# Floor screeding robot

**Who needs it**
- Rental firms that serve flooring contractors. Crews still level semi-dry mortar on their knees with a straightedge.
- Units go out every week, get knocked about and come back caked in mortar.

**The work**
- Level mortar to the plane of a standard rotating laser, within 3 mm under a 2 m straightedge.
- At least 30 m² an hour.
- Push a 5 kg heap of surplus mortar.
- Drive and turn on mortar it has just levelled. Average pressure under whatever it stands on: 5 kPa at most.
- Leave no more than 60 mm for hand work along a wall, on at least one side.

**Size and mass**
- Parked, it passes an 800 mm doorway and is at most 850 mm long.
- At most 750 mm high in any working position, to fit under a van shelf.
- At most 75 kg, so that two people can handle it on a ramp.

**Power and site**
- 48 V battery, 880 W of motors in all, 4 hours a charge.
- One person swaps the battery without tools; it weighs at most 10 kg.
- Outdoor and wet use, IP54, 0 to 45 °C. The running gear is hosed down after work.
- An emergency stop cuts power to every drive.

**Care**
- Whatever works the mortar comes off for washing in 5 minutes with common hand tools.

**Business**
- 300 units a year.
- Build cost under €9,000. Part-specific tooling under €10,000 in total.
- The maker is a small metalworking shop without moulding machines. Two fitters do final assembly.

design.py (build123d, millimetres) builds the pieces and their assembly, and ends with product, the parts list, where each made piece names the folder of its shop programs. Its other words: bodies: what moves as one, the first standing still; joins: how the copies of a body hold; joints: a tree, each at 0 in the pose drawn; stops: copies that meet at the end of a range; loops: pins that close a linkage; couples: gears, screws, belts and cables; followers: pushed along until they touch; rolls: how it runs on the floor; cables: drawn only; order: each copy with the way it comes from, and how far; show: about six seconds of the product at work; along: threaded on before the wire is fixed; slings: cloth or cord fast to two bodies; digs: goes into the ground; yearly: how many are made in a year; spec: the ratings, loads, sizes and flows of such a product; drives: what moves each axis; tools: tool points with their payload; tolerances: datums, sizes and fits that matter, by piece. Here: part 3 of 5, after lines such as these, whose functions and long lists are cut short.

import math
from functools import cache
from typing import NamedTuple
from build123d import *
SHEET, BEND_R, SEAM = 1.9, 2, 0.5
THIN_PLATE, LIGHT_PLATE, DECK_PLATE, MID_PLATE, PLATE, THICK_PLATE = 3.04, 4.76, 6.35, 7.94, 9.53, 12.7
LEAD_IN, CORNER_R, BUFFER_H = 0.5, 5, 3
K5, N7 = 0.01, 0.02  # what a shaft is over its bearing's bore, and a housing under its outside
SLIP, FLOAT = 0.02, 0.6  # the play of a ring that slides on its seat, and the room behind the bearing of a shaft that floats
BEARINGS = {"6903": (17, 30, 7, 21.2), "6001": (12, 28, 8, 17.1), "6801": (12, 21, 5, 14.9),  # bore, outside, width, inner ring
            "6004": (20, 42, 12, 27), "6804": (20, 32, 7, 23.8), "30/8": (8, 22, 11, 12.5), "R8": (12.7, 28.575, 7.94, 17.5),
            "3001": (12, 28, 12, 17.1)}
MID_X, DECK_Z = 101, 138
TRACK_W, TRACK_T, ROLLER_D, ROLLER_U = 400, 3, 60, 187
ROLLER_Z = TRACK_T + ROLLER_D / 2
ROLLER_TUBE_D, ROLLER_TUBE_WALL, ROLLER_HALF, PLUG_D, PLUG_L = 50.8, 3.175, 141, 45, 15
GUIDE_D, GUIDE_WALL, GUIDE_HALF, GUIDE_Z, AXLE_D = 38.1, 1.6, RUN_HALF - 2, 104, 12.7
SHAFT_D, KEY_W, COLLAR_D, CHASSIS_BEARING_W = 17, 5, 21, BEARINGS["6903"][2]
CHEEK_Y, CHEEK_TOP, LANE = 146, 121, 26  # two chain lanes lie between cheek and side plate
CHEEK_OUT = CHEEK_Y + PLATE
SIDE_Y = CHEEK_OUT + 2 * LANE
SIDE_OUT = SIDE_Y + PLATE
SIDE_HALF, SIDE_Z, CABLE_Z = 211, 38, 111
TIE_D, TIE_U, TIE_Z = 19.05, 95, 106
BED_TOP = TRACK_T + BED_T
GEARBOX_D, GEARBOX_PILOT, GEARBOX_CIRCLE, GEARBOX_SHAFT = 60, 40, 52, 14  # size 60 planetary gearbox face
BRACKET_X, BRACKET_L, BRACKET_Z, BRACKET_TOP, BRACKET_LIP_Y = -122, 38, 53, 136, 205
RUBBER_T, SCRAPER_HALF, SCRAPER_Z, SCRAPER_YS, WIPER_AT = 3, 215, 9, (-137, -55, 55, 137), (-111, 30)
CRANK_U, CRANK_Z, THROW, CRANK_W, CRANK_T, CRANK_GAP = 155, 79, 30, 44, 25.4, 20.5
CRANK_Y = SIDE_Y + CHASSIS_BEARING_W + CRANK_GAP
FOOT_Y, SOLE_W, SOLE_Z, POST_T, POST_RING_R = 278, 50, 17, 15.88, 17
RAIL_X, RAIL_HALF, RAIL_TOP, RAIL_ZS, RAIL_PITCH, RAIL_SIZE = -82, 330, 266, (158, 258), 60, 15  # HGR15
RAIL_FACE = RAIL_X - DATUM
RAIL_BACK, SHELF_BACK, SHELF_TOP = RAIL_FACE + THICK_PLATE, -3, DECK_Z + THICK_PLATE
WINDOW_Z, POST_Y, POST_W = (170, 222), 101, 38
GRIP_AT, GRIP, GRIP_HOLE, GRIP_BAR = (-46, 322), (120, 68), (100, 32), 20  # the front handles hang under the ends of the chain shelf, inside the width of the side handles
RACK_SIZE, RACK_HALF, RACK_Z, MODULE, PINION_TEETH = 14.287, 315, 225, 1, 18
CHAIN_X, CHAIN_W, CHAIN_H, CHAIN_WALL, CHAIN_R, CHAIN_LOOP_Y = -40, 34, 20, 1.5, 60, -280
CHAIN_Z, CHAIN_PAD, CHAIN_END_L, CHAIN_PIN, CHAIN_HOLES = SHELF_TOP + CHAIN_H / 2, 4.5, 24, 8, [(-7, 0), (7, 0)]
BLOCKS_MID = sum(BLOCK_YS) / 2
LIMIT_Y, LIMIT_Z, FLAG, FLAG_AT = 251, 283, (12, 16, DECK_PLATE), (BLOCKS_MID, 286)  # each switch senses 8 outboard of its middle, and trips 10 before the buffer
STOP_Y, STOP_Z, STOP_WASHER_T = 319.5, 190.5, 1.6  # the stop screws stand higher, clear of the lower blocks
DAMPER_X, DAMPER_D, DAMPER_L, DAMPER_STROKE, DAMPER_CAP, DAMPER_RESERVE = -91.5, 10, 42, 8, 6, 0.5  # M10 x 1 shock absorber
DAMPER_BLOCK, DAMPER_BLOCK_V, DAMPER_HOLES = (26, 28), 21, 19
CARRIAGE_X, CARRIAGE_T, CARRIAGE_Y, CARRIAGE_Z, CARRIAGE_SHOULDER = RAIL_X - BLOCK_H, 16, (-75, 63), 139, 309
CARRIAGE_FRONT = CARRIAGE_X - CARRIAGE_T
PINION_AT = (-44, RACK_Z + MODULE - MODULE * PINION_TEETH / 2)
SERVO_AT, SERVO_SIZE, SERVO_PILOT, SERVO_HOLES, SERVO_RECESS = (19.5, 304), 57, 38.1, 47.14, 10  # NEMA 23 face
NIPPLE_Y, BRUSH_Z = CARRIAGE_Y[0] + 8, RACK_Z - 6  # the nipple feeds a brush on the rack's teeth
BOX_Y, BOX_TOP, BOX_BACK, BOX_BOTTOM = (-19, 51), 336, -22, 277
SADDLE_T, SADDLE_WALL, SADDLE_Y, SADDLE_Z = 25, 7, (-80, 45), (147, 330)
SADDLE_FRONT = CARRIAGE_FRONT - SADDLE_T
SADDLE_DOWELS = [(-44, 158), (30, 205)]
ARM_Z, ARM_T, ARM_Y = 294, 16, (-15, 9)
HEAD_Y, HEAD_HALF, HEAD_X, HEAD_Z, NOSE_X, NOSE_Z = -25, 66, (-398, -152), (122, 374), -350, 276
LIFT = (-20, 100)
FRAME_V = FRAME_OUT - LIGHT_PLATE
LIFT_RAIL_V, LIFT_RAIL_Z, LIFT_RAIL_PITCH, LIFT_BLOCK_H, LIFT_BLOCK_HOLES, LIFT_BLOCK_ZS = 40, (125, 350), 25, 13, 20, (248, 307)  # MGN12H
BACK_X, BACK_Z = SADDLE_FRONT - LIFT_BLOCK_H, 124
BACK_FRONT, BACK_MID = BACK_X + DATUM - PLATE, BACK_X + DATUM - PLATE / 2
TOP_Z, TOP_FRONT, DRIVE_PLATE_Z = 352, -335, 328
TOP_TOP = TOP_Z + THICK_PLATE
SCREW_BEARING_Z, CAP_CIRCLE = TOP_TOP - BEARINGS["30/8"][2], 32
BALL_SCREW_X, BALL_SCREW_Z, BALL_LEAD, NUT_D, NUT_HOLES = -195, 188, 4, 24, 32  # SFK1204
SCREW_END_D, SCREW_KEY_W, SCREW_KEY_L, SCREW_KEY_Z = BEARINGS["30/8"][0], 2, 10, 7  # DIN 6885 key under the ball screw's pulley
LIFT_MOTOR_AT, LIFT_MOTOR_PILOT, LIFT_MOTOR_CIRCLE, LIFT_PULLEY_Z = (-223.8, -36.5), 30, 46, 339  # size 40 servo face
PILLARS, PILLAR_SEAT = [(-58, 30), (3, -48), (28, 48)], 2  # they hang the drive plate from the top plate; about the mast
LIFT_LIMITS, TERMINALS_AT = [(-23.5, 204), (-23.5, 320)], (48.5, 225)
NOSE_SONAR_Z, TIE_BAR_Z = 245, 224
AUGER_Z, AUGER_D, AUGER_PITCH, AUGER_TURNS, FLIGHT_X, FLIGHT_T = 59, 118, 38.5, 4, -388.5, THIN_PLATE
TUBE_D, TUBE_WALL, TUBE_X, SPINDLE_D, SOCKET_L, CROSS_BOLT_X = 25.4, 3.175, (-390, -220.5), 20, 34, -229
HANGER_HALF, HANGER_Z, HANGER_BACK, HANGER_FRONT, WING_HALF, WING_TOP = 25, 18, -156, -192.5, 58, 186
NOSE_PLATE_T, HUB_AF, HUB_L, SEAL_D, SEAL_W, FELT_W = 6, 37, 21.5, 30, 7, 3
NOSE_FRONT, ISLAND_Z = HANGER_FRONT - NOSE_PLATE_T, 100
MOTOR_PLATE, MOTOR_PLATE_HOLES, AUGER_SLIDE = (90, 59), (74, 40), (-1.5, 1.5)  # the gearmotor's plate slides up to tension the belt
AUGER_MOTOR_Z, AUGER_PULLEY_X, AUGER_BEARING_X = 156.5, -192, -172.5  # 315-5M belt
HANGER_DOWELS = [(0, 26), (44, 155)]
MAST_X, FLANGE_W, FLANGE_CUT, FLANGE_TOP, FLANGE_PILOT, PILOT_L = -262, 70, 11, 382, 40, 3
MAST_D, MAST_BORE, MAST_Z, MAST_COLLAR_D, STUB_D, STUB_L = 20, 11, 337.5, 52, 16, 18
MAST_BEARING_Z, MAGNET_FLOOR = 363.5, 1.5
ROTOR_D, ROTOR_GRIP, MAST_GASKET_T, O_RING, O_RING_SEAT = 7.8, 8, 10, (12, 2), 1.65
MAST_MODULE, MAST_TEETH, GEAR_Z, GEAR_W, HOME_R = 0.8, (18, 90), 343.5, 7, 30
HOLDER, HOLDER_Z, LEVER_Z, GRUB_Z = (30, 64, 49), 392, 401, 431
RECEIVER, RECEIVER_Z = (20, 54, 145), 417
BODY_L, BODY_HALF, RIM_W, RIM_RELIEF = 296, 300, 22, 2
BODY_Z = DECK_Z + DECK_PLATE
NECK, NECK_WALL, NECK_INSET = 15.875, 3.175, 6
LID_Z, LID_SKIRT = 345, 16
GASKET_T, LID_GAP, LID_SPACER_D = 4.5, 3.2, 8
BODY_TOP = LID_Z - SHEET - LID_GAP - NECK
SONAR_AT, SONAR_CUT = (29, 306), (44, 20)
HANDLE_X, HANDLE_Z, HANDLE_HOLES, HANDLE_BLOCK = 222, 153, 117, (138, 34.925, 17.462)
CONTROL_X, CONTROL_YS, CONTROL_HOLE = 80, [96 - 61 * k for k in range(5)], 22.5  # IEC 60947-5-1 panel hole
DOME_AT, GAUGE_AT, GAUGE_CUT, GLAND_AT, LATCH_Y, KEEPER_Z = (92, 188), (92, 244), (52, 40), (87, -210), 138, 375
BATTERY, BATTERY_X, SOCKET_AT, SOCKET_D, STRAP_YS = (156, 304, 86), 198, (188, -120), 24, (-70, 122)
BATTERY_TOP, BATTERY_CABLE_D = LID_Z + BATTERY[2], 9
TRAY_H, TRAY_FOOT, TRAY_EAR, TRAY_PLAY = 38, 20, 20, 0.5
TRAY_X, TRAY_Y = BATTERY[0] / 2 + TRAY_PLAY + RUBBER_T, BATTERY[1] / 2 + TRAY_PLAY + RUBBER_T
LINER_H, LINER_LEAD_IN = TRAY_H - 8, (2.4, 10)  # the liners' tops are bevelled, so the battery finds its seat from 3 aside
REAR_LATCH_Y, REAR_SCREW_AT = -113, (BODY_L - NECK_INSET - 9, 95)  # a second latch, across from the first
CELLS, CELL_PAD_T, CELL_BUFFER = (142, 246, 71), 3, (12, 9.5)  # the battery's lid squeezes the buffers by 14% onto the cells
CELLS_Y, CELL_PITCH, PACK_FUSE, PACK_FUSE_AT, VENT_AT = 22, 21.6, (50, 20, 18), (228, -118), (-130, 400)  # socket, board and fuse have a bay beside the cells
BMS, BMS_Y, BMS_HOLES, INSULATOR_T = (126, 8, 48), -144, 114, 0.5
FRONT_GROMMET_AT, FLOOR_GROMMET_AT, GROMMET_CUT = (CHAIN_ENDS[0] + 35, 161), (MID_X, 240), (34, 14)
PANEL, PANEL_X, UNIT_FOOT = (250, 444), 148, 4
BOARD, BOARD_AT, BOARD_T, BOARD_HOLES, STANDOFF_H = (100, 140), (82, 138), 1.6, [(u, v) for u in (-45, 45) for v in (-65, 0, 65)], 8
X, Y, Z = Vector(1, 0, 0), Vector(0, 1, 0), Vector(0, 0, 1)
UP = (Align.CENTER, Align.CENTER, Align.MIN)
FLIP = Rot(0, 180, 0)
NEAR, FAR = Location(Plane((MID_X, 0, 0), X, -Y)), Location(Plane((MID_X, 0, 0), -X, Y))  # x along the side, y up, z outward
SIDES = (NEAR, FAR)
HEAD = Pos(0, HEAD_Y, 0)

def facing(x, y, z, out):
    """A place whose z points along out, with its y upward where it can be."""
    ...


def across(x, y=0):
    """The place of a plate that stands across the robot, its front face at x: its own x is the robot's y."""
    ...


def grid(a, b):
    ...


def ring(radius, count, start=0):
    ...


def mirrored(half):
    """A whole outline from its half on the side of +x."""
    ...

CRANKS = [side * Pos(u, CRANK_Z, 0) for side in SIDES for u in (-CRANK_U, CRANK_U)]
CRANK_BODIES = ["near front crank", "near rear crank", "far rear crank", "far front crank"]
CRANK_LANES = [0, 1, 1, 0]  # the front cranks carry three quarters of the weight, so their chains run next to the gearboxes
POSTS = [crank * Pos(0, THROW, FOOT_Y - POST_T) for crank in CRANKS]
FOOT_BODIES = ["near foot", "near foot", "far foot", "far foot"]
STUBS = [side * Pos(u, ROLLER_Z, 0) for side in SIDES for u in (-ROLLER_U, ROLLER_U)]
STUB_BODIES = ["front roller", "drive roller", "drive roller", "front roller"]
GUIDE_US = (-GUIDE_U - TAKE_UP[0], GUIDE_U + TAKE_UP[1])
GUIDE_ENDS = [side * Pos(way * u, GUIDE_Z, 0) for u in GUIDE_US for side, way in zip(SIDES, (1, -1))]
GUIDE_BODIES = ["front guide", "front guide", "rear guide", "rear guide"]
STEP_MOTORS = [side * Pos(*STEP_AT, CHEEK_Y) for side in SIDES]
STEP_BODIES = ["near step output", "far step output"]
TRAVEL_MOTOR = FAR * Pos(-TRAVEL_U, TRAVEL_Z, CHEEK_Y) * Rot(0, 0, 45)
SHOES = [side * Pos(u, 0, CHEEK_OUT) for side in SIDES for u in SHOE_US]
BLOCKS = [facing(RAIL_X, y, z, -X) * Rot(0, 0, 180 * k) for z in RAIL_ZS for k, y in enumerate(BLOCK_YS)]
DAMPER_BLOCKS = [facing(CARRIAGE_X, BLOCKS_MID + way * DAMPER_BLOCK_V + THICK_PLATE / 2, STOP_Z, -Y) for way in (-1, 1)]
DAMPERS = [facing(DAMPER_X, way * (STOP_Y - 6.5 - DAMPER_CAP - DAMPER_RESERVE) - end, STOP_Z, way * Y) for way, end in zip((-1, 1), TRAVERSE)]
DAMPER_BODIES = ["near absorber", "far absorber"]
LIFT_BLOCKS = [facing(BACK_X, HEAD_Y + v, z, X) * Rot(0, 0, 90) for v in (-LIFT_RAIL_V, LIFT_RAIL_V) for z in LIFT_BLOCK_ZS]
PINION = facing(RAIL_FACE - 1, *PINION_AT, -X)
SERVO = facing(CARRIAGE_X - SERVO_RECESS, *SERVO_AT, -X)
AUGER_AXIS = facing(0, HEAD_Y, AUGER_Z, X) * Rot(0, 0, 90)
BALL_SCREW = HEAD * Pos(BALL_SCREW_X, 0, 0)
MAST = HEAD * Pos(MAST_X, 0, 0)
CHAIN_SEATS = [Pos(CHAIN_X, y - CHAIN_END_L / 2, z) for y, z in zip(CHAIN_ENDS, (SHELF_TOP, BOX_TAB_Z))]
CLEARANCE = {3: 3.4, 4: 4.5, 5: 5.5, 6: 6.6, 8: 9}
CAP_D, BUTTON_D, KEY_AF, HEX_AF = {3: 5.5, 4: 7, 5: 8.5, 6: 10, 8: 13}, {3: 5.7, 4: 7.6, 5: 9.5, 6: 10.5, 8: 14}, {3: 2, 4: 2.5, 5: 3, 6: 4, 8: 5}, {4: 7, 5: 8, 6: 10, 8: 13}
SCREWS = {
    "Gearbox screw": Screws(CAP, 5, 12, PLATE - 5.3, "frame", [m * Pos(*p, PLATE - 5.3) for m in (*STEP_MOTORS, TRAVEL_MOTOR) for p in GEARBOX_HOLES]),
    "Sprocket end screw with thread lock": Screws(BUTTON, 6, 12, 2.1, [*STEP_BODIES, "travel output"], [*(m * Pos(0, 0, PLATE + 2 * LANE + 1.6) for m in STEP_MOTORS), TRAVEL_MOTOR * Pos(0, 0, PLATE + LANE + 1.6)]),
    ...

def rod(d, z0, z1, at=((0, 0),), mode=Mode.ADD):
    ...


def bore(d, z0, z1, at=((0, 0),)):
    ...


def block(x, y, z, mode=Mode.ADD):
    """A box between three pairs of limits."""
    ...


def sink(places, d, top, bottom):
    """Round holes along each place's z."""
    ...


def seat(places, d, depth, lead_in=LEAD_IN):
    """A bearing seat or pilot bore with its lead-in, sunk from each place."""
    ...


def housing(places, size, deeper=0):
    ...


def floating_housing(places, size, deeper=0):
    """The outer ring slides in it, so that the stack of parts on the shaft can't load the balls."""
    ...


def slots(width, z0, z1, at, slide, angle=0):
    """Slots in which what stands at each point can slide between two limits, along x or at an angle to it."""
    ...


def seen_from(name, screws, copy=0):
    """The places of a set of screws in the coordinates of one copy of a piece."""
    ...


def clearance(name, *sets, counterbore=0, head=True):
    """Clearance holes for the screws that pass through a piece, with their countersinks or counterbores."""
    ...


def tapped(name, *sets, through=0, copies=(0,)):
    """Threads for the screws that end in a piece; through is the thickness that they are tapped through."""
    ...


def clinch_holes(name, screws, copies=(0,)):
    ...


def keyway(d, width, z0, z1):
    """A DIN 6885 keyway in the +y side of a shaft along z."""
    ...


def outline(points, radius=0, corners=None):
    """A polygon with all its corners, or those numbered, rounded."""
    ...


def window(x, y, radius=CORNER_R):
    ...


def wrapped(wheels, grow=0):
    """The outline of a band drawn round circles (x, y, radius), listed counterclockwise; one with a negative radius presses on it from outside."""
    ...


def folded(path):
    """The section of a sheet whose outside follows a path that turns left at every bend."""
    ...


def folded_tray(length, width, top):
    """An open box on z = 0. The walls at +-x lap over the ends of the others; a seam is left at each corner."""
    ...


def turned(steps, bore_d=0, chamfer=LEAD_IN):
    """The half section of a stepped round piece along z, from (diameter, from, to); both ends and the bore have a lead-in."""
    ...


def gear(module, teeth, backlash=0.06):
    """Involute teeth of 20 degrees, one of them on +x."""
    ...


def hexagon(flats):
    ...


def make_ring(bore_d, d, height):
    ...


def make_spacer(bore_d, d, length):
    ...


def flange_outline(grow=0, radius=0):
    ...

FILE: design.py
def make_ball_screw():
    """z = 0 is the shoulder under its pulley."""
    with BuildPart() as part:
        revolve(turned([(12, BALL_SCREW_Z - LIFT_PULLEY_Z, 0), (SCREW_END_D, 0, TOP_TOP + 5.5 - LIFT_PULLEY_Z)]), Axis.Z)
        keyway(SCREW_END_D, SCREW_KEY_W, SCREW_KEY_Z - SCREW_KEY_L / 2, SCREW_KEY_Z + SCREW_KEY_L / 2)
    return part.part


def make_ball_nut():
    with BuildPart() as part:
        with BuildSketch():
            Circle(20)
            Rectangle(40, 25, mode=Mode.INTERSECT)
        extrude(amount=6)
        rod(NUT_D, -22, 0)
        bore(12.1, -22, 6)
        bore(CLEARANCE[4], 0, 6, [(way * NUT_HOLES / 2, 0) for way in (-1, 1)])
    return part.part


# ================================================================ auger
def hanger_outline():
    return outline(mirrored([(HANGER_HALF, HANGER_Z), (HANGER_HALF, BACK_Z), (WING_HALF, BACK_Z), (WING_HALF, WING_TOP)]), CORNER_R + 2, (1, 6))


def make_hanger():
    """The belt case under the head; z = 0 is its front face. Above the step, the head's back closes it."""
    floor, depth, bearing = BACK_FRONT - HANGER_FRONT, HANGER_BACK - HANGER_FRONT, AUGER_BEARING_X - HANGER_FRONT
    with BuildPart() as part:
        extrude(hanger_outline(), depth)
        block((-WING_HALF, WING_HALF), (BACK_Z - 9, WING_TOP), (floor, depth), Mode.SUBTRACT)
        block((-HANGER_HALF, HANGER_HALF), (BACK_Z - 9, BACK_Z), (floor, depth))
        extrude(wrapped([(0, AUGER_Z, HANGER_HALF - 2.7), (0, AUGER_MOTOR_Z + AUGER_SLIDE[1], HANGER_HALF - 2.7)]), floor, mode=Mode.SUBTRACT)
        rod(14, 0, floor, [(0, ISLAND_Z)])  # between the belt's runs, for a screw that keeps the sealed joint shut
        sink(seen_from("Hanger", "Motor plate screw"), 6.5, 0, -22.5)
        bottom = bearing + BEARINGS["6004"][2] + FLOAT
        floating_housing([Pos(0, AUGER_Z, floor) * FLIP], "6004", bearing - floor)
        bore(34, bottom, bottom + 1, [(0, AUGER_Z)])
        bore(3.98, 0, 8, HANGER_DOWELS)
        clearance("Hanger", "Hanger screw")
        tapped("Hanger", "Nose screw", "Wear plate bolt with thread lock")
    return part.part


def make_nose_plate():
    """Closes the hanger, and carries the motor plate and the hub with two bearings, a seal and a felt ring; z = 0 lies on the hanger."""
    hub, bearing = [(0, AUGER_Z)], AUGER_PULLEY_X - 2.5 - 2 * BEARINGS["6804"][2] - HANGER_FRONT
    tip = -NOSE_PLATE_T - HUB_L
    with BuildPart() as part:
        extrude(hanger_outline(), -NOSE_PLATE_T)
        extrude(Pos(0, AUGER_Z) * Rot(0, 0, 90) * hexagon(HUB_AF), tip)
        bore(27.5, tip, 0, hub)
        seat([Pos(*hub[0])], BEARINGS["6804"][1] - N7, -bearing)
        seat([Pos(*hub[0], tip) * FLIP], SEAL_D, FELT_W + SEAL_W)
        bore(46, -NOSE_PLATE_T, 0, [(0, AUGER_MOTOR_Z)])  # the drive pulley passes through
        bore(4.03, -NOSE_PLATE_T, 0, HANGER_DOWELS)
        clearance("Nose plate", "Nose screw", "Hanger screw")
        tapped("Nose plate", "Motor plate screw", through=NOSE_PLATE_T)
    return part.part


def make_motor_plate():
    """Stands the gearbox off the nose plate, so that its stock 35 mm shaft has room; z = 0 lies on the gearbox"""
    with BuildPart() as part:
        extrude(window(*((-size / 2, size / 2) for size in MOTOR_PLATE)), THICK_PLATE)
        bore(GEARBOX_PILOT + 0.05, 0, THICK_PLATE)
        slots(CLEARANCE[5], 0, THICK_PLATE, grid(*MOTOR_PLATE_HOLES), AUGER_SLIDE, 90)
        clearance("Motor plate", "Auger gearbox screw")
    return part.part


def make_wear_plate():
    with BuildPart() as part:
        extrude(window((NOSE_FRONT, HANGER_BACK), (HANGER_Z, BACK_Z - 8), 2), SHEET)
        slots(2, 0, SHEET, [(-171, 100)], (-11, 11))
        clearance("Wear plate", "Wear plate bolt with thread lock")
    return part.part


SPINDLE_SEATS = [(SPINDLE_D - 0.05, TUBE_X[1] - SOCKET_L + 2 - AUGER_PULLEY_X, TUBE_X[1] - 1 - AUGER_PULLEY_X),  # diameter, from, to
                 (SPINDLE_D + K5, TUBE_X[1] + 1 - AUGER_PULLEY_X, -2.5), (SPINDLE_D + K5, 0, AUGER_BEARING_X + BEARINGS["6004"][2] - AUGER_PULLEY_X)]


def make_auger_spindle(stock=0):
    """z = 0 is the collar that the pulley bears on. It is hardened for the seal's lips; stock is what is then ground off its diameters."""
    socket, front, rear = ((SPINDLE_D + stock if stock else d, z0, z1) for d, z0, z1 in SPINDLE_SEATS)
    with BuildPart() as part:
        revolve(turned([socket, front, (23.5, -2.5, 0), rear], chamfer=LEAD_IN + stock / 2), Axis.Z)
        keyway(SPINDLE_D, 6, 2, 16)
        sink([facing(0, 0, CROSS_BOLT_X - AUGER_PULLEY_X, Y)], 6.2, SPINDLE_D, -SPINDLE_D)
    return part.part


def make_auger_tube():
    """z = 0 is its rear end."""
    length = TUBE_X[1] - TUBE_X[0]
    with BuildPart() as part:
        rod(TUBE_D, -length, 0)
        bore(TUBE_D - 2 * TUBE_WALL, -length, 0)
        seat([Pos()], SPINDLE_D, SOCKET_L)
        sink([facing(0, 0, CROSS_BOLT_X - TUBE_X[1], Y)], 6.2, TUBE_D, -TUBE_D)
    return part.part


FLIGHT_SEGMENTS, FLIGHT_GAP = 2, 0.6  # segments a turn, and degrees left between two for the weld


def flight_sweep(inner, outer, low, high, turn):
    """A rectangle swept left-handed from +x through turn degrees at the auger's pitch."""
    path = Edge.make_helix(AUGER_PITCH, AUGER_PITCH * turn / 360, AUGER_D / 2, lefthand=True)
    return sweep(Plane.XZ * window((inner, outer), (low, high), 0), path, is_frenet=True, mode=Mode.PRIVATE)


def make_auger_flight():
    with BuildPart() as part:
        add(flight_sweep(TUBE_D / 2 + 0.1, AUGER_D / 2, 0, FLIGHT_T, 360 / FLIGHT_SEGMENTS - FLIGHT_GAP))
    return part.part


# ================================================================ mast and receiver
def make_mast_flange():
    """The bearing housing of the receiver's spindle; z = 0 lies on the head's top plate."""
    height = FLANGE_TOP - TOP_TOP
    with BuildPart() as part:
        extrude(flange_outline(), height)
        rod(FLANGE_PILOT, -PILOT_L, 0)
        bore(28.5, -PILOT_L, height)
        housing([Pos(0, 0, height)], "6804", FLANGE_TOP - BEARINGS["6804"][2] - MAST_BEARING_Z)
        tapped("Mast flange", "Flange screw")
    return part.part


def make_mast_gasket():
    """Closed-cell EPDM round the flange, drawn at its free thickness: the cover squeezes it by 26% onto the top plate"""
    with BuildPart() as part:
        extrude(flange_outline(8, 2), MAST_GASKET_T)
        extrude(flange_outline(0.2, 2), MAST_GASKET_T, mode=Mode.SUBTRACT)
    return part.part


def make_mast_spacer():
    """Lies between the outer rings of the two bearings."""
    _, d, width, _ = BEARINGS["6804"]
    return make_spacer(28.5, d - 0.15, FLANGE_TOP - MAST_BEARING_Z - 2 * width)


def make_mast_spindle():
    """z = 0 bears on the upper bearing; the receiver's wires run down its bore."""
    collar = HOLDER_Z - FLANGE_TOP
    with BuildPart() as part:
        revolve(turned([(MAST_D + K5, MAST_Z - FLANGE_TOP, 0), (23.5, 0, 1.5), (MAST_COLLAR_D, 1.5, collar), (STUB_D - 0.05, collar, collar + STUB_L)], MAST_BORE), Axis.Z)
        sink(seen_from("Mast spindle", "Gear grub screw with thread lock"), 3.2, 0, -6)  # the grub screw seats in this dimple
    return part.part


def make_mast_gear():
    """z = 0 is the underside of its teeth."""
    with BuildPart() as part:
        extrude(gear(MAST_MODULE, MAST_TEETH[1]), GEAR_W)
        rod(31, MAST_Z - GEAR_Z, 0)
        rod(24, GEAR_W, MAST_BEARING_Z - GEAR_Z)
        bore(MAST_D + 0.05, MAST_Z - GEAR_Z, TOP_TOP - GEAR_Z)
        bore(6.2, MAGNET_FLOOR, GEAR_W, [(0, HOME_R)])  # the home sensor reads the magnet through this floor
        sink(seen_from("Mast gear", "Gear grub screw with thread lock"), 3, 1, -6)
    return part.part


def make_mast_pinion():
    with BuildPart() as part:
        extrude(Rot(0, 0, 180 / MAST_TEETH[0]) * gear(MAST_MODULE, MAST_TEETH[0]), GEAR_W)
        rod(12, MAST_Z - GEAR_Z, 0)
        bore(5, MAST_Z - GEAR_Z, GEAR_W)
        sink(seen_from("Mast pinion", "Pinion grub screw with thread lock"), 3, 2, -4)
    return part.part


def make_slip_ring():
    with BuildPart() as part:
        rod(44, -2.4, 0)
        rod(22, -28, -2.4)
        bore(CLEARANCE[4], -2.4, 0, ring(17.5, 3, 180))
        bore(ROTOR_D + 0.1, -10, 0)
    return part.part


def make_slip_ring_rotor():
    with BuildPart() as part:
        rod(ROTOR_D, -10, MAST_Z + ROTOR_GRIP - DRIVE_PLATE_Z)
    return part.part


def make_rotor_sleeve():
    """Turns the slip ring's rotor from the spindle's bore, and gives where the two are out of line"""
    return make_ring(ROTOR_D - 0.2, MAST_BORE + 0.2, ROTOR_GRIP)


def make_o_ring(bore_d, cord):
    with BuildPart() as part:
        Torus((bore_d + cord) / 2, cord / 2)
    return part.part


def make_home_sensor():
    with BuildPart() as part:
        rod(8, -22, GEAR_Z - 1.5 - DRIVE_PLATE_Z)
    return part.part


def make_receiver_holder():
    (depth, width, height), floor = HOLDER, RECEIVER_Z - HOLDER_Z
    with BuildPart() as part:
        Box(depth, width, height, align=UP)
        chamfer(part.edges().filter_by(Axis.Z), 2)
        with BuildSketch(Plane.XY.offset(floor)):
            RectangleRounded(RECEIVER[0] + 0.3, RECEIVER[1] + 0.3, 4)
        extrude(amount=height, mode=Mode.SUBTRACT)
        seat([FLIP], STUB_D, STUB_L + 1)
        bore(8.5, 0, floor)
        bore(O_RING[0] + 2 * O_RING[1], floor - O_RING_SEAT, floor)  # an O-ring keeps rain out of the spindle, and two sumps let it out to the rear
        bore(7, floor - 6, floor, [(0, -19), (0, 19)])
        sink([facing(0, v, floor - 3.5, X) for v in (-19, 19)], 3.5, depth, 0)
        extrude(window((-depth, 1 - depth / 2), (-20, 20), 4), 15, mode=Mode.SUBTRACT)
        sink([facing(0, 0, LEVER_Z - HOLDER_Z, -X)], 6, depth, 0)
        sink(seen_from("Receiver holder", "Receiver grub screw"), 4, 1, -6)
    return part.part


def make_clamp_lever():
    """z = 0 is the tip of its M6 stud."""
    with BuildPart() as part:
        rod(6, 0, 14)
        rod(9, 14, 20)
        rod(6.5, 20, 48)
        extrude(Plane.YZ * outline([(3, 42), (3, 49), (-7, 50), (-8, 46)], 1), 3.5, both=True)
    return part.part


def make_laser_receiver():
    (depth, width, height), rim = RECEIVER, HOLDER_Z + HOLDER[2] + 0.5 - RECEIVER_Z
    with BuildPart() as part:
        with BuildSketch():
            RectangleRounded(depth, width, 4)
        extrude(amount=height)
        face = -depth / 2
        extrude(Plane.XZ * outline([(face, rim), (face, 83), (face - 5, 78), (face - 5, rim)]), 21, both=True)
        for way in (-1, 1):
            extrude(Plane.XY.offset(rim) * outline([(face - 5, way * 17), (face - 5, way * 21), (face - 1, way * 21)]), height - rim, mode=Mode.SUBTRACT)
        block((face, face + 1), (-17, 0), (113, 132), Mode.SUBTRACT)  # display
        sink([facing(face, 16, z, -X) for z in (115, 122, 129)], 3, 0, -1)  # lamps
        sink([facing(face, -5, 103.5, -X)], 2.5, 0, -1)
        sink([facing(face, -5, 97, -X)], 7, 0, -0.6)  # button
    return part.part


# ================================================================ body
def make_body():
    """Floor, front, rear and their rims in one strip; about the middle of its underside."""
    x, z, home = BODY_L / 2, BODY_TOP - BODY_Z, PLACES["Body"][0][1].inverse()
    with BuildPart() as part:
        extrude(Plane.XZ * folded([(RIM_W - x, z), (-x, z), (-x, 0), (x, 0), (x, z), (x - RIM_W, z)]), BODY_HALF - SHEET, both=True)
        with BuildSketch(*(Plane(home * p) for _, p in PLACES["Front grommet"] + PLACES["Floor grommet"])):
            SlotOverall(*GROMMET_CUT)
        extrude(amount=-SHEET, mode=Mode.SUBTRACT)
        sink([home * p for _, p in PLACES["Traverse limit switch"]], 8, 0, -SHEET)
        clearance("Body", "Deck screw", "Panel screw", "Handle block screw", "Radio screw", "Limit switch screw", head=False)
    return part.part


def make_near_body_side():
    """Welded onto the body's end; its outer face is y = 0, and its rim lies between the body's two."""
    x, z, bend = BODY_L / 2, BODY_TOP - BODY_Z, BEND_R + SHEET
    rim, relief = x - RIM_W - RIM_RELIEF, z - bend - RIM_RELIEF
    with BuildPart() as part:
        extrude(Plane.XZ * outline(mirrored([(x, 0), (x, z), (x - RIM_W, z), (x - RIM_W, relief)]), bend, (0, 1, 6, 7)), SHEET, dir=Y)
        extrude(Plane.YZ * folded([(RIM_W, z), (0, z), (0, relief - 1)]), rim, both=True)
        with BuildSketch(Plane.XZ), Locations((SONAR_AT[0] - x, SONAR_AT[1] - BODY_Z)):
            SlotOverall(*SONAR_CUT)
        extrude(amount=-SHEET, mode=Mode.SUBTRACT)
        clearance("Near body side", "Handle screw", "Bonding screw")
    return part.part


def make_far_body_side():
    with BuildPart() as part:
        mirror(make_near_body_side(), Plane.XZ)
    return part.part


def make_relief_seal():
    """Seam sealant that fills the relief slot at each end of a side's rim; y = 0 is the side's outer face, z = 0 its top."""
    with BuildPart() as part:
        extrude(Plane.YZ * folded([(RIM_W, 0), (0, 0), (0, -BEND_R - SHEET - RIM_RELIEF)]), RIM_RELIEF / 2, both=True)
    return part.part


def make_neck(length):
    """A mitred angle along x; its outer corner lies on the axis, and the leg along y carries the lid."""
    with BuildPart() as part:
        extrude(Plane.YZ * outline([(0, 0), (NECK, 0), (NECK, NECK_WALL), (NECK_WALL, NECK_WALL), (NECK_WALL, NECK), (0, NECK)]), length / 2, both=True)
        extrude(outline(mirrored([(length / 2, 0), (length / 2 - NECK, NECK)])), NECK, mode=Mode.INTERSECT)
    return part.part


def make_front_neck():
    with BuildPart() as part:
        add(make_neck(2 * (BODY_HALF - NECK_INSET)))
        clinch_holes("Front neck", "Lid screw")
    return part.part


def make_rear_neck():
    with BuildPart() as part:
        add(make_neck(2 * (BODY_HALF - NECK_INSET)))
        clinch_holes("Rear neck", "Lid screw")
        clinch_holes("Rear neck", "Rear latch screw")
    return part.part


def make_short_neck():
    with BuildPart() as part:
        add(make_neck(BODY_L - 2 * NECK_INSET))
        clinch_holes("Short neck", "Lid screw", copies=(0, 1))
    return part.part


def make_lid_gasket():
    """Closed-cell EPDM, drawn at its free thickness: the lid squeezes it by 29%, down onto the spacers in its holes."""
    x, y = BODY_L / 2 - NECK_INSET, BODY_HALF - NECK_INSET
    with BuildPart() as part:
        extrude(window((-x, x), (-y, y), 2), GASKET_T)
        extrude(window((NECK - x, x - NECK), (NECK - y, y - NECK), 2), GASKET_T, mode=Mode.SUBTRACT)
        sink(seen_from("Lid gasket", "Lid screw") + seen_from("Lid gasket", "Rear latch screw"), LID_SPACER_D + 0.2, 0, -2 * GASKET_T)
    return part.part


def make_lid():
    """A tray that lies upside down; about the middle of its top face."""
    with BuildPart() as part:
        folded_tray(BODY_L, 2 * BODY_HALF, LID_SKIRT)
        home = PLACES["Lid"][0][1].inverse()
        on_lid = lambda *points: [home * Pos(x, y, LID_Z) for x, y in points]
        sink(on_lid(*((CONTROL_X, y) for y in CONTROL_YS)), CONTROL_HOLE, 0, -SHEET)
        sink(on_lid(GLAND_AT, DOME_AT), 16.3, 0, -SHEET)
        extrude(on_lid(GAUGE_AT)[0] * window((-GAUGE_CUT[0] / 2, GAUGE_CUT[0] / 2), (-GAUGE_CUT[1] / 2, GAUGE_CUT[1] / 2), 2), -SHEET, mode=Mode.SUBTRACT)
        clearance("Lid", "Lid screw", "Rear latch screw")
        clinch_holes("Lid", "Tray screw")
    return part.part


def make_grommet(count, d, pitch):
    """Seals round a row of cables."""
    with BuildPart() as part:
        for z, height, grow in ((-SHEET - 1.5, 1.5, 1.6), (-SHEET, SHEET, 0), (0, 1.5, 4)):
            with BuildSketch(Plane.XY.offset(z)):
                SlotOverall(GROMMET_CUT[0] + grow, GROMMET_CUT[1] + grow)
                with GridLocations(pitch, 1, count, 1):
                    Circle(d / 2, mode=Mode.SUBTRACT)
            extrude(amount=height)
    return part.part


def make_carrying_handle():
    half = HANDLE_HOLES / 2
    with BuildPart() as part:
        plan = mirrored([(half - 11, 29), (half - 9, 0), (half + 10, 0), (half + 10, 20), (half - 7, 39)])
        extrude(Plane.XZ * outline(plan, 4, (0, 3, 4, 5, 6, 9)), 9, both=True)
        chamfer([edge for face in part.faces().filter_by(Axis.Y) for edge in face.edges() if edge.center().Z > 0.1], 1.5)
        holes = [(-half, 0), (half, 0)]
        bore(CLEARANCE[6], 0, 8, holes)
        bore(11.5, 8, 40, holes)
    return part.part

def make_handle_block():
    """Leads the handle's load past the wall into the deck"""
    length, width, height = HANDLE_BLOCK
    with BuildPart() as part:
        block((-length / 2, length / 2), (0, width), (0, height))
        clearance("Handle block", "Handle block screw")
        tapped("Handle block", "Handle screw")
    return part.part


def make_control(kind):
    """The head of a 22 mm panel control; z = 0 lies on its legend disc."""
    with BuildPart() as part:
        rod(22, -16, 0)
        if kind == "start":
            revolve(turned([(29, 0, 10), (27, 10, 14)], chamfer=1), Axis.Z)
        elif kind == "stop":
            revolve(Plane.XZ * outline([(0, 0), (15, 0), (15, 6), (14, 7), (12, 7), (12, 12), (18, 13), (20, 25), (18, 28), (0, 29.5)]), Axis.Z)
        else:
            revolve(turned([(29, 0, 10)], chamfer=1), Axis.Z)
            extrude(Plane.YZ * outline([(-13, 10), (13, 10), (11, 25), (-11, 22)], 2, (2, 3)), 3.5, both=True)
    return part.part


def make_contact_block():
    """With the ring nut that draws the head onto the lid; z = 0 lies under the lid."""
    with BuildPart() as part:
        rod(30, -16, 0)
        block((-15, 15), (-18, 18), (-42, -16))
        bore(22, -15, 0)
    return part.part


def make_dome_base():
    with BuildPart() as part:
        rod(16, -12, 0)
        revolve(turned([(34, 0, 5), (76, 5, 15)], chamfer=1), Axis.Z)
    return part.part


def make_dome():
    with BuildPart() as part:
        rod(74, 0, 26)
        fillet(part.edges().sort_by(Axis.Z)[-1], 7)
    return part.part


def make_gauge():
    with BuildPart() as part:
        extrude(window((-30, 30), (-24, 24), 3), 1.5)
        extrude(window((0.2 - GAUGE_CUT[0] / 2, GAUGE_CUT[0] / 2 - 0.2), (0.2 - GAUGE_CUT[1] / 2, GAUGE_CUT[1] / 2 - 0.2), 2), -14)
        block((-20, 20), (-9, 15), (1, 1.5), Mode.SUBTRACT)
    return part.part


def make_gland():
    with BuildPart() as part:
        rod(16, -11, 0)
        extrude(hexagon(20), 3.5)
        rod(15, 3.5, 9)
        extrude(Plane.XY.offset(9) * hexagon(18), 6)
        revolve(turned([(16, 14, 19)], chamfer=1.5), Axis.Z)
        bore(BATTERY_CABLE_D, -11, 19)
    return part.part


# ================================================================ battery
def make_battery_case():
    with BuildPart() as part:
        folded_tray(*BATTERY)
        clearance("Battery case", "Battery lid screw")
        clinch_holes("Battery case", "Keeper screw")
        sink([facing(BATTERY[0] / 2, VENT_AT[0], VENT_AT[1] - LID_Z, X)], 6.5, 0, -SHEET)
    return part.part


def make_battery_lid():
    """Lies upside down, flush in the case; two flanges take the screws."""
    x, y = BATTERY[0] / 2 - SHEET, BATTERY[1] / 2 - SHEET - SEAM
    with BuildPart() as part:
        extrude(Plane.XZ * folded([(-x, 21), (-x, 0), (x, 0), (x, 21)]), y, both=True)
        clinch_holes("Battery lid", "Battery lid screw")
        clearance("Battery lid", "Strap screw", "Protection board screw")
        sink([PLACES["Battery lid"][0][1].inverse() * Pos(*SOCKET_AT, BATTERY_TOP)], SOCKET_D + 0.3, 0, -SHEET)
    return part.part


def make_battery_seal():
    """Seam sealant in the case's four corner reliefs, up their seams and round the lid; about the middle of the case's underside."""
    (length, width, top), bend = BATTERY, BEND_R + SHEET
    x, y, relief = length / 2 - SHEET, width / 2 - SHEET, bend + 1
    with BuildPart() as part:
        with GridLocations(length - relief, width - relief, 2, 2):
            Box(relief, relief, relief, align=UP)
        extrude(Plane.XZ.offset(-width) * window((-length / 2, length / 2), (0, top), bend), 2 * width, mode=Mode.INTERSECT)
        extrude(Plane.YZ.offset(-length) * window((-width / 2, width / 2), (0, top), bend), 2 * length, mode=Mode.INTERSECT)
        block((-x, x), (-y, y), (top - SHEET, top))
        extrude(Plane.XZ * window((-x, x), (top / 2, top), bend), y - SEAM, both=True, mode=Mode.SUBTRACT)
        with Locations((0, 0, relief)), GridLocations(2 * x - SEAM, width - SHEET, 2, 2):
            Box(SEAM, SHEET, top - relief, align=UP)
    return part.part


def make_near_battery_bracket():
    """About the foot of its inner face; the flange points to -y, and an ear reaches round the back of the case."""
    end = TRAY_X - BEND_R - 1
    with BuildPart() as part:
        extrude(Plane.YZ.offset(-TRAY_X) * folded([(-TRAY_FOOT, 0), (0, 0), (0, TRAY_H)]), TRAY_X + end, dir=X)
        extrude(Plane.XY.offset(TRAY_H) * folded([(end - 1, -SHEET), (TRAY_X + SHEET, -SHEET), (TRAY_X + SHEET, TRAY_EAR)]), TRAY_H - 8, dir=-Z)
        clearance("Near battery bracket", "Tray screw")
    return part.part


def make_far_battery_bracket():
    with BuildPart() as part:
        mirror(make_near_battery_bracket(), Plane.XZ)
    return part.part


def make_pad(length, width, thickness, radius=2):
    with BuildPart() as part:
        extrude(window((-length / 2, length / 2), (-width / 2, width / 2), radius), thickness)
    return part.part


def liner_section():
    """(height, thickness) of the rubber strip that lines the tray."""
    return [(-LINER_H / 2, 0), (LINER_H / 2, 0), (LINER_H / 2, RUBBER_T - LINER_LEAD_IN[0]), (LINER_H / 2 - LINER_LEAD_IN[1], RUBBER_T), (-LINER_H / 2, RUBBER_T)]


def make_liner(length):
    with BuildPart() as part:
        extrude(Plane.YZ * outline(liner_section()), length / 2, both=True)
    return part.part


def make_tray_liner():
    return make_liner(BATTERY[0])


def make_tray_buffer():
    return make_liner(TRAY_EAR - 6)


def make_battery_latch(foot=((-21, 0), (-10, 10)), hole=(-15, 0), hole_d=CLEARANCE[4]):
    """Stands on the lid before the case, and hooks over the keeper screw's head."""
    height = KEEPER_Z - LID_Z
    with BuildPart() as part:
        block(*foot, (0, SHEET))
        extrude(Plane.XZ * outline([(0, 0), (0, height + 9), (-5, height + 9), (-9, height - 4), (-7, 0)], 1.5, (2, 3)), 9, both=True)
        sink([facing(0, 0, height, -X)], CAP_D[4] + 0.2, 10, 0)
        bore(hole_d, 0, SHEET, [hole])
    return part.part


def make_rear_battery_latch():
    """Its foot lies to the side, under a screw of the lid."""
    x, y = BATTERY_X + BATTERY[0] / 2 - REAR_SCREW_AT[0], REAR_LATCH_Y + REAR_SCREW_AT[1]
    return make_battery_latch(((-14, 0), (y - 8, 10)), (x, y), CLEARANCE[5])


def make_cell_pack():
    """13 staggered rows of 6 cells of size 21700 between two holders."""
    cells = [(CELL_PITCH * (k - 2.75 + row % 2 / 2), CELL_PITCH * math.sin(math.radians(60)) * (row - 6), 9) for row in range(13) for k in range(6)]
    with BuildPart() as part:
        for z in (0, CELLS[2] - 9):
            extrude(Plane.XY.offset(z) * window((-CELLS[0] / 2, CELLS[0] / 2), (-CELLS[1] / 2, CELLS[1] / 2), 6), 9)
        with Locations(*cells):
            Cylinder(10.5, CELLS[2] - 18, align=UP)
    return part.part


def make_cell_pad():
    return make_pad(BATTERY[0] - 8, BATTERY[1] - 8, CELL_PAD_T, 6)


def make_cell_insulator():
    """Lies between the pack's side and the lid's flange, nuts and screws"""
    return make_pad(CELLS[1], CELLS[2] - 2 * RUBBER_T, INSULATOR_T)


def make_cell_frame():
    """Fills the room between the pack's lower holder and the case, so that a knock can't shift the cells"""
    with BuildPart() as part:
        for (length, width), y, play, mode in ((BATTERY[:2], 0, -SHEET - 0.2, Mode.ADD), (CELLS[:2], CELLS_Y, 0.2, Mode.SUBTRACT)):
            extrude(window((-length / 2 - play, length / 2 + play), (y - width / 2 - play, y + width / 2 + play), 6), 2 * RUBBER_T, mode=mode)
    return part.part


def make_protection_board():
    """Hangs under the battery's lid at z = 0, which takes its heat."""
    with BuildPart() as part:
        Box(*BMS, align=(Align.CENTER, Align.CENTER, Align.MAX))
        bore(4, -8, 0, [(way * BMS_HOLES / 2, 0) for way in (-1, 1)])
    return part.part


def make_strap():
    half = (STRAP_YS[1] - STRAP_YS[0]) / 2 - 18
    with BuildPart() as part:
        with BuildSketch(Plane.YZ):
            with BuildLine():
                ThreePointArc((-half, 1), (0, 4), (half, 1))
                ThreePointArc((-half, 10), (0, 13), (half, 10))
                Line((-half, 1), (-half, 10))
                Line((half, 1), (half, 10))
            make_face()
        extrude(amount=13, both=True)
    return part.part


def make_strap_cap():
    with BuildPart() as part:
        extrude(Plane.YZ * outline([(-18, 0), (18, 0), (18, 12), (-12, 10), (-18, 6)]), 15, both=True)
        bore(5, 0, 8)
    return part.part


def make_battery_socket():
    with BuildPart() as part:
        rod(SOCKET_D, -7, 0)
        extrude(window((-20, 18), (-16, 16), 4), 3)
        extrude(Plane.XY.offset(3) * window((-18, 17), (-14, 14), 4), 7)
        block((-10, 19), (-17, -14), (3, 13))  # locking lever
        extrude(Plane.XY.offset(2) * window((-14, 14), (-9, 9), 3), 8, mode=Mode.SUBTRACT)
    return part.part


def make_battery_plug():
    """z = 0 lies on the socket; the cable leaves toward -x."""
    with BuildPart() as part:
        extrude(window((-14, 14), (-9.02, 9.02), 3), -7.5)  # grips in the socket
        extrude(Plane.XZ * outline([(-20, 0), (16, 0), (16, 25), (-28, 25), (-28, 6)], 12, (2,)), 13, both=True)
        with Locations(facing(-28, 0, 15, -X)):
            Cylinder(7, 8, align=UP)
    return part.part


# ================================================================ electrics
def make_electrical_plate():
    """The screws along its ends go on into the side plates, so that these come off with the body in place."""
    with BuildPart() as part:
        extrude(window((-PANEL[0] / 2, PANEL[0] / 2), (-PANEL[1] / 2, PANEL[1] / 2), 6), LIGHT_PLATE)
        extrude(Pos(BOARD_AT[0] - PANEL_X, BOARD_AT[1]) * window((-36, 36), (-56, 56), 8), LIGHT_PLATE, mode=Mode.SUBTRACT)
        clearance("Electrical plate", "Panel screw", "Deck screw")
        tapped("Electrical plate", "Unit screw", through=LIGHT_PLATE)
        bore(3, 0, LIGHT_PLATE, [(BOARD_AT[0] - PANEL_X + u, BOARD_AT[1] + v) for u, v in BOARD_HOLES])
    return part.part


def make_unit(length, width, height, holes, terminals, round_case=False):
    """An electrical unit on a foot with two screw holes, its terminals along the top."""
    with BuildPart() as part:
        extrude(window((-holes - 6, holes + 6), (-width / 2, width / 2), 3), UNIT_FOOT)
        if round_case:
            rod(length, 0, height)
        else:
            extrude(window((-length / 2, length / 2), (-width / 2, width / 2), 2), height)
        with Locations((0, 0, height)), GridLocations(0.9 * length / terminals, 1, terminals, 1):
            Box(0.7 * length / terminals, 12, 8, align=UP)
        bore(CLEARANCE[4], 0, UNIT_FOOT, [(-holes, 0), (holes, 0)])
    return part.part


def make_radio():
    with BuildPart() as part:
        extrude(window((-46, 46), (-40, 7), 3), 20)
        tapped("Radio", "Radio screw", through=8)
    return part.part


def make_standoff():
    with BuildPart() as part:
        extrude(hexagon(5.5), STANDOFF_H)
        rod(3, -4, 0)
        bore(3, 2, STANDOFF_H)
    return part.part


def make_controller_board():
    with BuildPart() as part:
        extrude(window((-BOARD[0] / 2, BOARD[0] / 2), (-BOARD[1] / 2, BOARD[1] / 2), 0), BOARD_T)
        bore(3.2, 0, BOARD_T, BOARD_HOLES)
    return part.part


def make_head_terminals():
    with BuildPart() as part:
        block((-10, 10), (-22, 22), (0, 14))
        bore(CLEARANCE[3], 0, 8)
        bore(7, 8, 14)
    return part.part


# ================================================================ where every copy stands, and the body that it moves with
def on(body, *places):
    """Copies on one body, or each on its own from a list."""
    return list(zip([body] * len(places) if isinstance(body, str) else body, places))


def along(places, z):
    return [place * Pos(0, 0, z) for place in places]


def under(screws, z):
    """Washers and nuts on a set of screws, z from the head."""
    s = SCREWS[screws]
    return on(s.body, *along(s.places, z))


def nuts(screws, beyond=0):
    s = SCREWS[screws]
    return on(s.body, *(place * FLIP for place in along(s.places, -s.grip - beyond)))


def lane(k, z=0):
    return CHEEK_OUT + k * LANE + z


def bearing(name, places, inner, outer):
    return {f"{name} inner": on(inner, *places), f"{name} outer": on(outer, *places)}


ROLLER_BODIES, WAYS = ["front roller", "drive roller"], (-1, 1)
ROLLERS = [NEAR * Pos(way * ROLLER_U, ROLLER_Z, 0) for way in WAYS]
GUIDES = [NEAR * Pos(u, GUIDE_Z, 0) for u in GUIDE_US]
CONTROLS = [Pos(CONTROL_X, y, LID_Z) for y in CONTROL_YS]
AUGER_SPINDLE = AUGER_AXIS * Pos(0, 0, AUGER_PULLEY_X)
PLACES = {
    "Side plate": on("frame", NEAR * Pos(0, 0, SIDE_Y)),
    "Far side plate": on("frame", FAR * Pos(0, 0, SIDE_Y)),
    "Notch grommet": on("frame", *(FAR * Pos(0, CABLE_Z, y) for y in (CHEEK_Y, SIDE_Y))),
    "Cheek plate": on("frame", *along(SIDES, CHEEK_Y)),
    "Cross bar": on("frame", *(NEAR * Pos(way * TIE_U, TIE_Z, 0) for way in WAYS)),
    "Frame spacer": on("frame", *(side * Pos(way * TIE_U, TIE_Z, CHEEK_OUT) for side in SIDES for way in WAYS)),
    "Slider bed": on("frame", Pos(MID_X, 0, TRACK_T)),
    "Bed bracket": on("frame", *(side * Pos(0, BED_TOP, CHEEK_OUT) for side in SIDES)),
    "Roller tube": on(ROLLER_BODIES, *ROLLERS),
    "Roller lagging": on(ROLLER_BODIES, *ROLLERS),
    "Roller stub": on(STUB_BODIES, *along(STUBS, ROLLER_HALF)),
    **bearing("Roller bearing", along(STUBS, CHEEK_OUT - CHASSIS_BEARING_W), STUB_BODIES, "frame"),
    "Edge wheel": on(STUB_BODIES, *along(STUBS, lane(1))),
    "Shaft spacer": on(CRANK_BODIES, *(c * Pos(0, 0, lane(1 - k)) for c, k in zip(CRANKS, CRANK_LANES))) + [(STUB_BODIES[k], STUBS[k] * Pos(0, 0, lane(0))) for k in (0, 1, 3)],
    "Shaft washer": under("Wheel screw with thread lock", -2) + under("Crank screw with thread lock", -2),
    "Sprocket key": on(CRANK_BODIES, *(c * Pos(0, 0, lane(k + 0.5)) for c, k in zip(CRANKS, CRANK_LANES))) + on("drive roller", STUBS[2] * Pos(0, 0, lane(0.5))),
    "Roller sprocket": on("drive roller", STUBS[2] * Pos(0, 0, lane(0))),
    "Travel gearmotor": on("frame", TRAVEL_MOTOR),
    "Travel gearmotor output": on("travel output", TRAVEL_MOTOR),
    "Step gearmotor": on("frame", *STEP_MOTORS),
    "Step gearmotor output": on(STEP_BODIES, *STEP_MOTORS),
    "Travel sprocket": on("travel output", TRAVEL_MOTOR * Pos(0, 0, PLATE)),
    "Step sprocket": [(body, m * Pos(0, 0, PLATE + k * LANE)) for body, m in zip(STEP_BODIES, STEP_MOTORS) for k in (0, 1)],
    "Sprocket washer": under("Sprocket end screw with thread lock", -1.6),
    "Travel chain": on("frame", FAR * Pos(0, 0, lane(0.5))),
    "Long step chain": on("frame", *(side * Pos(0, 0, lane(k + 0.5)) for side, k in zip(SIDES, CRANK_LANES[::2]))),
    "Short step chain": on("frame", *(side * Pos(0, 0, lane(k + 0.5)) for side, k in zip(SIDES, CRANK_LANES[1::2]))),
    "Chain shoe": on("frame", *SHOES),
    "Slot washer": under("Shoe screw", -1) + under("Motor plate screw", -1),
    "Guide tube": on(GUIDE_BODIES[::2], *GUIDES),
    "Guide cap": on(GUIDE_BODIES, *along(GUIDE_ENDS, GUIDE_HALF)),
    "Front axle": on("frame", GUIDES[0]),
    "Rear axle": on("frame", GUIDES[1]),
    "Guide sleeve": on("frame", *GUIDES),
    "Guide collar": on("frame", *along(GUIDE_ENDS, GUIDE_HALF + 2)),
    **bearing("Guide bearing", along(GUIDE_ENDS, GUIDE_HALF + 2 - BEARINGS["R8"][2]), "frame", GUIDE_BODIES),
    "Track": on("frame", NEAR),
    "Near bracket": on("frame", NEAR * Pos(BRACKET_X - MID_X, 0, SIDE_OUT)),
    "Far bracket": on("frame", FAR * Pos(MID_X - BRACKET_X, 0, SIDE_OUT)),
    "Front guard": on("frame", across(BRACKET_X - SHEET)),
    "Scraper": on("frame", across(BRACKET_X)),
    "Scraper bar": on("frame", across(BRACKET_X + RUBBER_T)),
    "Side wiper": under("Wiper bolt", -SHEET - RUBBER_T),
    "Wiper nut": nuts("Wiper bolt"),
    "Deck": on("frame", Pos(BODY_L / 2, 0, DECK_Z)),
    "Crank shaft": on(CRANK_BODIES, *along(CRANKS, CHEEK_OUT - CHASSIS_BEARING_W)),
    **bearing("Crank bearing", [*along(CRANKS, CHEEK_OUT - CHASSIS_BEARING_W), *along(CRANKS, SIDE_Y)], 2 * CRANK_BODIES, "frame"),
    "Crank sprocket": on(CRANK_BODIES, *(c * Pos(0, 0, lane(k)) for c, k in zip(CRANKS, CRANK_LANES))),
    "Crank spacer": on(CRANK_BODIES, *along(CRANKS, SIDE_Y + CHASSIS_BEARING_W)),
    "Crank key": on(CRANK_BODIES, *along(CRANKS, CRANK_Y + 8.5)),
    "Crank arm": on(CRANK_BODIES, *along(CRANKS, CRANK_Y)),
    "Crank pin": on(CRANK_BODIES, *(c * Pos(0, THROW, CRANK_Y + CRANK_T) for c in CRANKS)),
    "Pin washer": under("Pin screw with thread lock", -1.2),
    **bearing("Post bearing", along(POSTS, POST_T - BEARINGS["3001"][2]), CRANK_BODIES, FOOT_BODIES),
    "Foot post": on(FOOT_BODIES, *POSTS),
    "Post ring": on(FOOT_BODIES, *along(POSTS, POST_T)),
    "Foot sole": on(FOOT_BODIES[::2], *(Pos(MID_X, way * FOOT_Y, SOLE_Z) * Rot(0, 0, 90 + 90 * way) for way in WAYS)),
    "Rail plate": on("frame", across(RAIL_FACE)),
    "Chain shelf": on("frame", Pos(RAIL_BACK, 0, DECK_Z)),
    "Gusset": on("frame", *(facing(RAIL_BACK, way * POST_Y + PLATE / 2, SHELF_TOP, -Y) for way in WAYS)),
    "Front handle": on("frame", *(facing(GRIP_AT[0], way * GRIP_AT[1] + PLATE / 2, DECK_Z, -Y) for way in WAYS)),
    "Rail end plate": on("frame", *(facing(RAIL_X, y, DECK_Z, -Y) for y in (-RAIL_HALF, RAIL_HALF + THIN_PLATE))),
    "Traverse buffer": on("frame", *(facing(RAIL_X - 9, way * RAIL_HALF, 145.5, way * Y) for way in WAYS)),
    "Stop washer": under("Stop screw", -STOP_WASHER_T),
    "Traverse rail": on("frame", *(facing(RAIL_X, 0, z, -X) for z in RAIL_ZS)),
    "Rack": on("frame", facing(RAIL_X, 0, RACK_Z, -X)),
    "Drag chain": on("frame", facing(CHAIN_X, CHAIN_LOOP_Y, CHAIN_Z + CHAIN_R, X)),
    "Chain end": on(["frame", "carriage"], *CHAIN_SEATS),
    "Traverse limit switch": on("frame", *(facing(0, way * LIMIT_Y, LIMIT_Z, -X) for way in WAYS)),
    "Traverse block": on("carriage", *BLOCKS),
    "Carriage plate": on("carriage", across(CARRIAGE_FRONT)),
    "Grease nipple": on("carriage", Pos(CARRIAGE_X - CARRIAGE_T / 2, NIPPLE_Y, CARRIAGE_SHOULDER)),
    "Rack brush": on("carriage", facing(CARRIAGE_X, NIPPLE_Y, BRUSH_Z, X)),
    "Absorber block": on("carriage", *DAMPER_BLOCKS),
    "Shock absorber": on("carriage", *DAMPERS),
    "Shock absorber rod": on(DAMPER_BODIES, *DAMPERS),
    "Absorber lock nut": on("carriage", *(facing(DAMPER_X, BLOCKS_MID + way * (DAMPER_BLOCK_V + THICK_PLATE / 2), STOP_Z, way * Y) * Rot(0, 0, 30) for way in WAYS)),
    "Pinion": on("pinion", PINION),
    "Pinion key": on("pinion", facing(CARRIAGE_FRONT - 8, *PINION_AT, -X)),
    "Pinion pulley": on("pinion", facing(CARRIAGE_FRONT - 2, *PINION_AT, -X)),
    **bearing("Pinion bearing", [facing(CARRIAGE_FRONT, *PINION_AT, X)], "pinion", "carriage"),
    **bearing("Pinion tail bearing", [facing(SADDLE_FRONT + SADDLE_WALL, *PINION_AT, -X)], "pinion", "carriage"),
    "Traverse servo": on("carriage", SERVO),
    "Traverse servo rotor": on("traverse rotor", SERVO),
    "Servo pulley": on("traverse rotor", facing(CARRIAGE_FRONT - 2, *SERVO_AT, -X)),
    "Traverse belt": on("carriage", across(CARRIAGE_FRONT - 8)),
    "Carriage box": on("carriage", Pos(CARRIAGE_X, BOX_Y[0], BOX_TOP)),
    "Switch flag": on("carriage", facing(BOX_BACK, *FLAG_AT, X)),
    "Saddle": on("carriage", across(SADDLE_FRONT)),
    "Saddle dowel": on("carriage", *(facing(CARRIAGE_FRONT - 6, *p, X) for p in SADDLE_DOWELS)),
    "Lift block": on("carriage", *LIFT_BLOCKS),
    "Nut arm": on("carriage", BALL_SCREW * Pos(0, 0, ARM_Z)),
    "Ball nut": on("carriage", BALL_SCREW * Pos(0, 0, ARM_Z + ARM_T)),
    "Head back": on("head", across(BACK_FRONT, HEAD_Y)),
    "Lift rail": on("head", *(facing(BACK_X, HEAD_Y + way * LIFT_RAIL_V, sum(LIFT_RAIL_Z) / 2, X) * Rot(0, 0, 90) for way in WAYS)),
    "Lift buffer": on("head", *(facing(BACK_MID, HEAD_Y + sum(ARM_Y) / 2, z, way * Z) for way, z in ((-1, ARM_Z - LIFT[1] - BUFFER_H), (1, ARM_Z + ARM_T - LIFT[0] + BUFFER_H)))),
    "Lift limit switch": on("head", *(facing(BACK_FRONT, HEAD_Y + v, z, -X) for v, z in LIFT_LIMITS)),
    "Head terminals": on("head", facing(BACK_FRONT, HEAD_Y + TERMINALS_AT[0], TERMINALS_AT[1], -X)),
    "Head top": on("head", MAST * Pos(0, 0, TOP_Z)),
    "Drive plate": on("head", MAST * Pos(0, 0, DRIVE_PLATE_Z)),
    "Drive pillar": on("head", *(MAST * Pos(*p, DRIVE_PLATE_Z + MID_PLATE - PILLAR_SEAT) for p in PILLARS)),
    "Near head frame": on("head", facing(0, HEAD_Y - FRAME_V, 0, -Y)),
    "Far head frame": on("head", facing(0, HEAD_Y + FRAME_V, 0, Y)),
    "Head tie bar": on("head", HEAD * Pos(HEAD_X[0] + SHEET + THICK_PLATE / 2, 0, TIE_BAR_Z)),
    "Splash plate": on("head", HEAD * Pos(HEAD_X[0] + SHEET + 0.5, 0, HEAD_Z[0])),
    "Splash clinch nut": nuts("Splash plate screw", 0.9),
    "Head cover": on("head", HEAD),
    "Head cover side": on("head", *(facing(0, HEAD_Y + v, 0, -Y) for v in (SHEET - HEAD_HALF, HEAD_HALF))),
    "Sonar": on(["frame", "frame", "head"], *(facing(SONAR_AT[0], way * BODY_HALF, SONAR_AT[1], way * Y) for way in WAYS), facing(HEAD_X[0], HEAD_Y, NOSE_SONAR_Z, -X)),
    "Ball screw": on("ball screw", BALL_SCREW * Pos(0, 0, LIFT_PULLEY_Z)),
    "Screw key": on("ball screw", BALL_SCREW * Pos(0, 0, LIFT_PULLEY_Z + SCREW_KEY_Z)),
    "Screw pulley": on("ball screw", BALL_SCREW * Pos(0, 0, LIFT_PULLEY_Z)),
    **bearing("Screw bearing", [BALL_SCREW * Pos(0, 0, SCREW_BEARING_Z)], "ball screw", "head"),
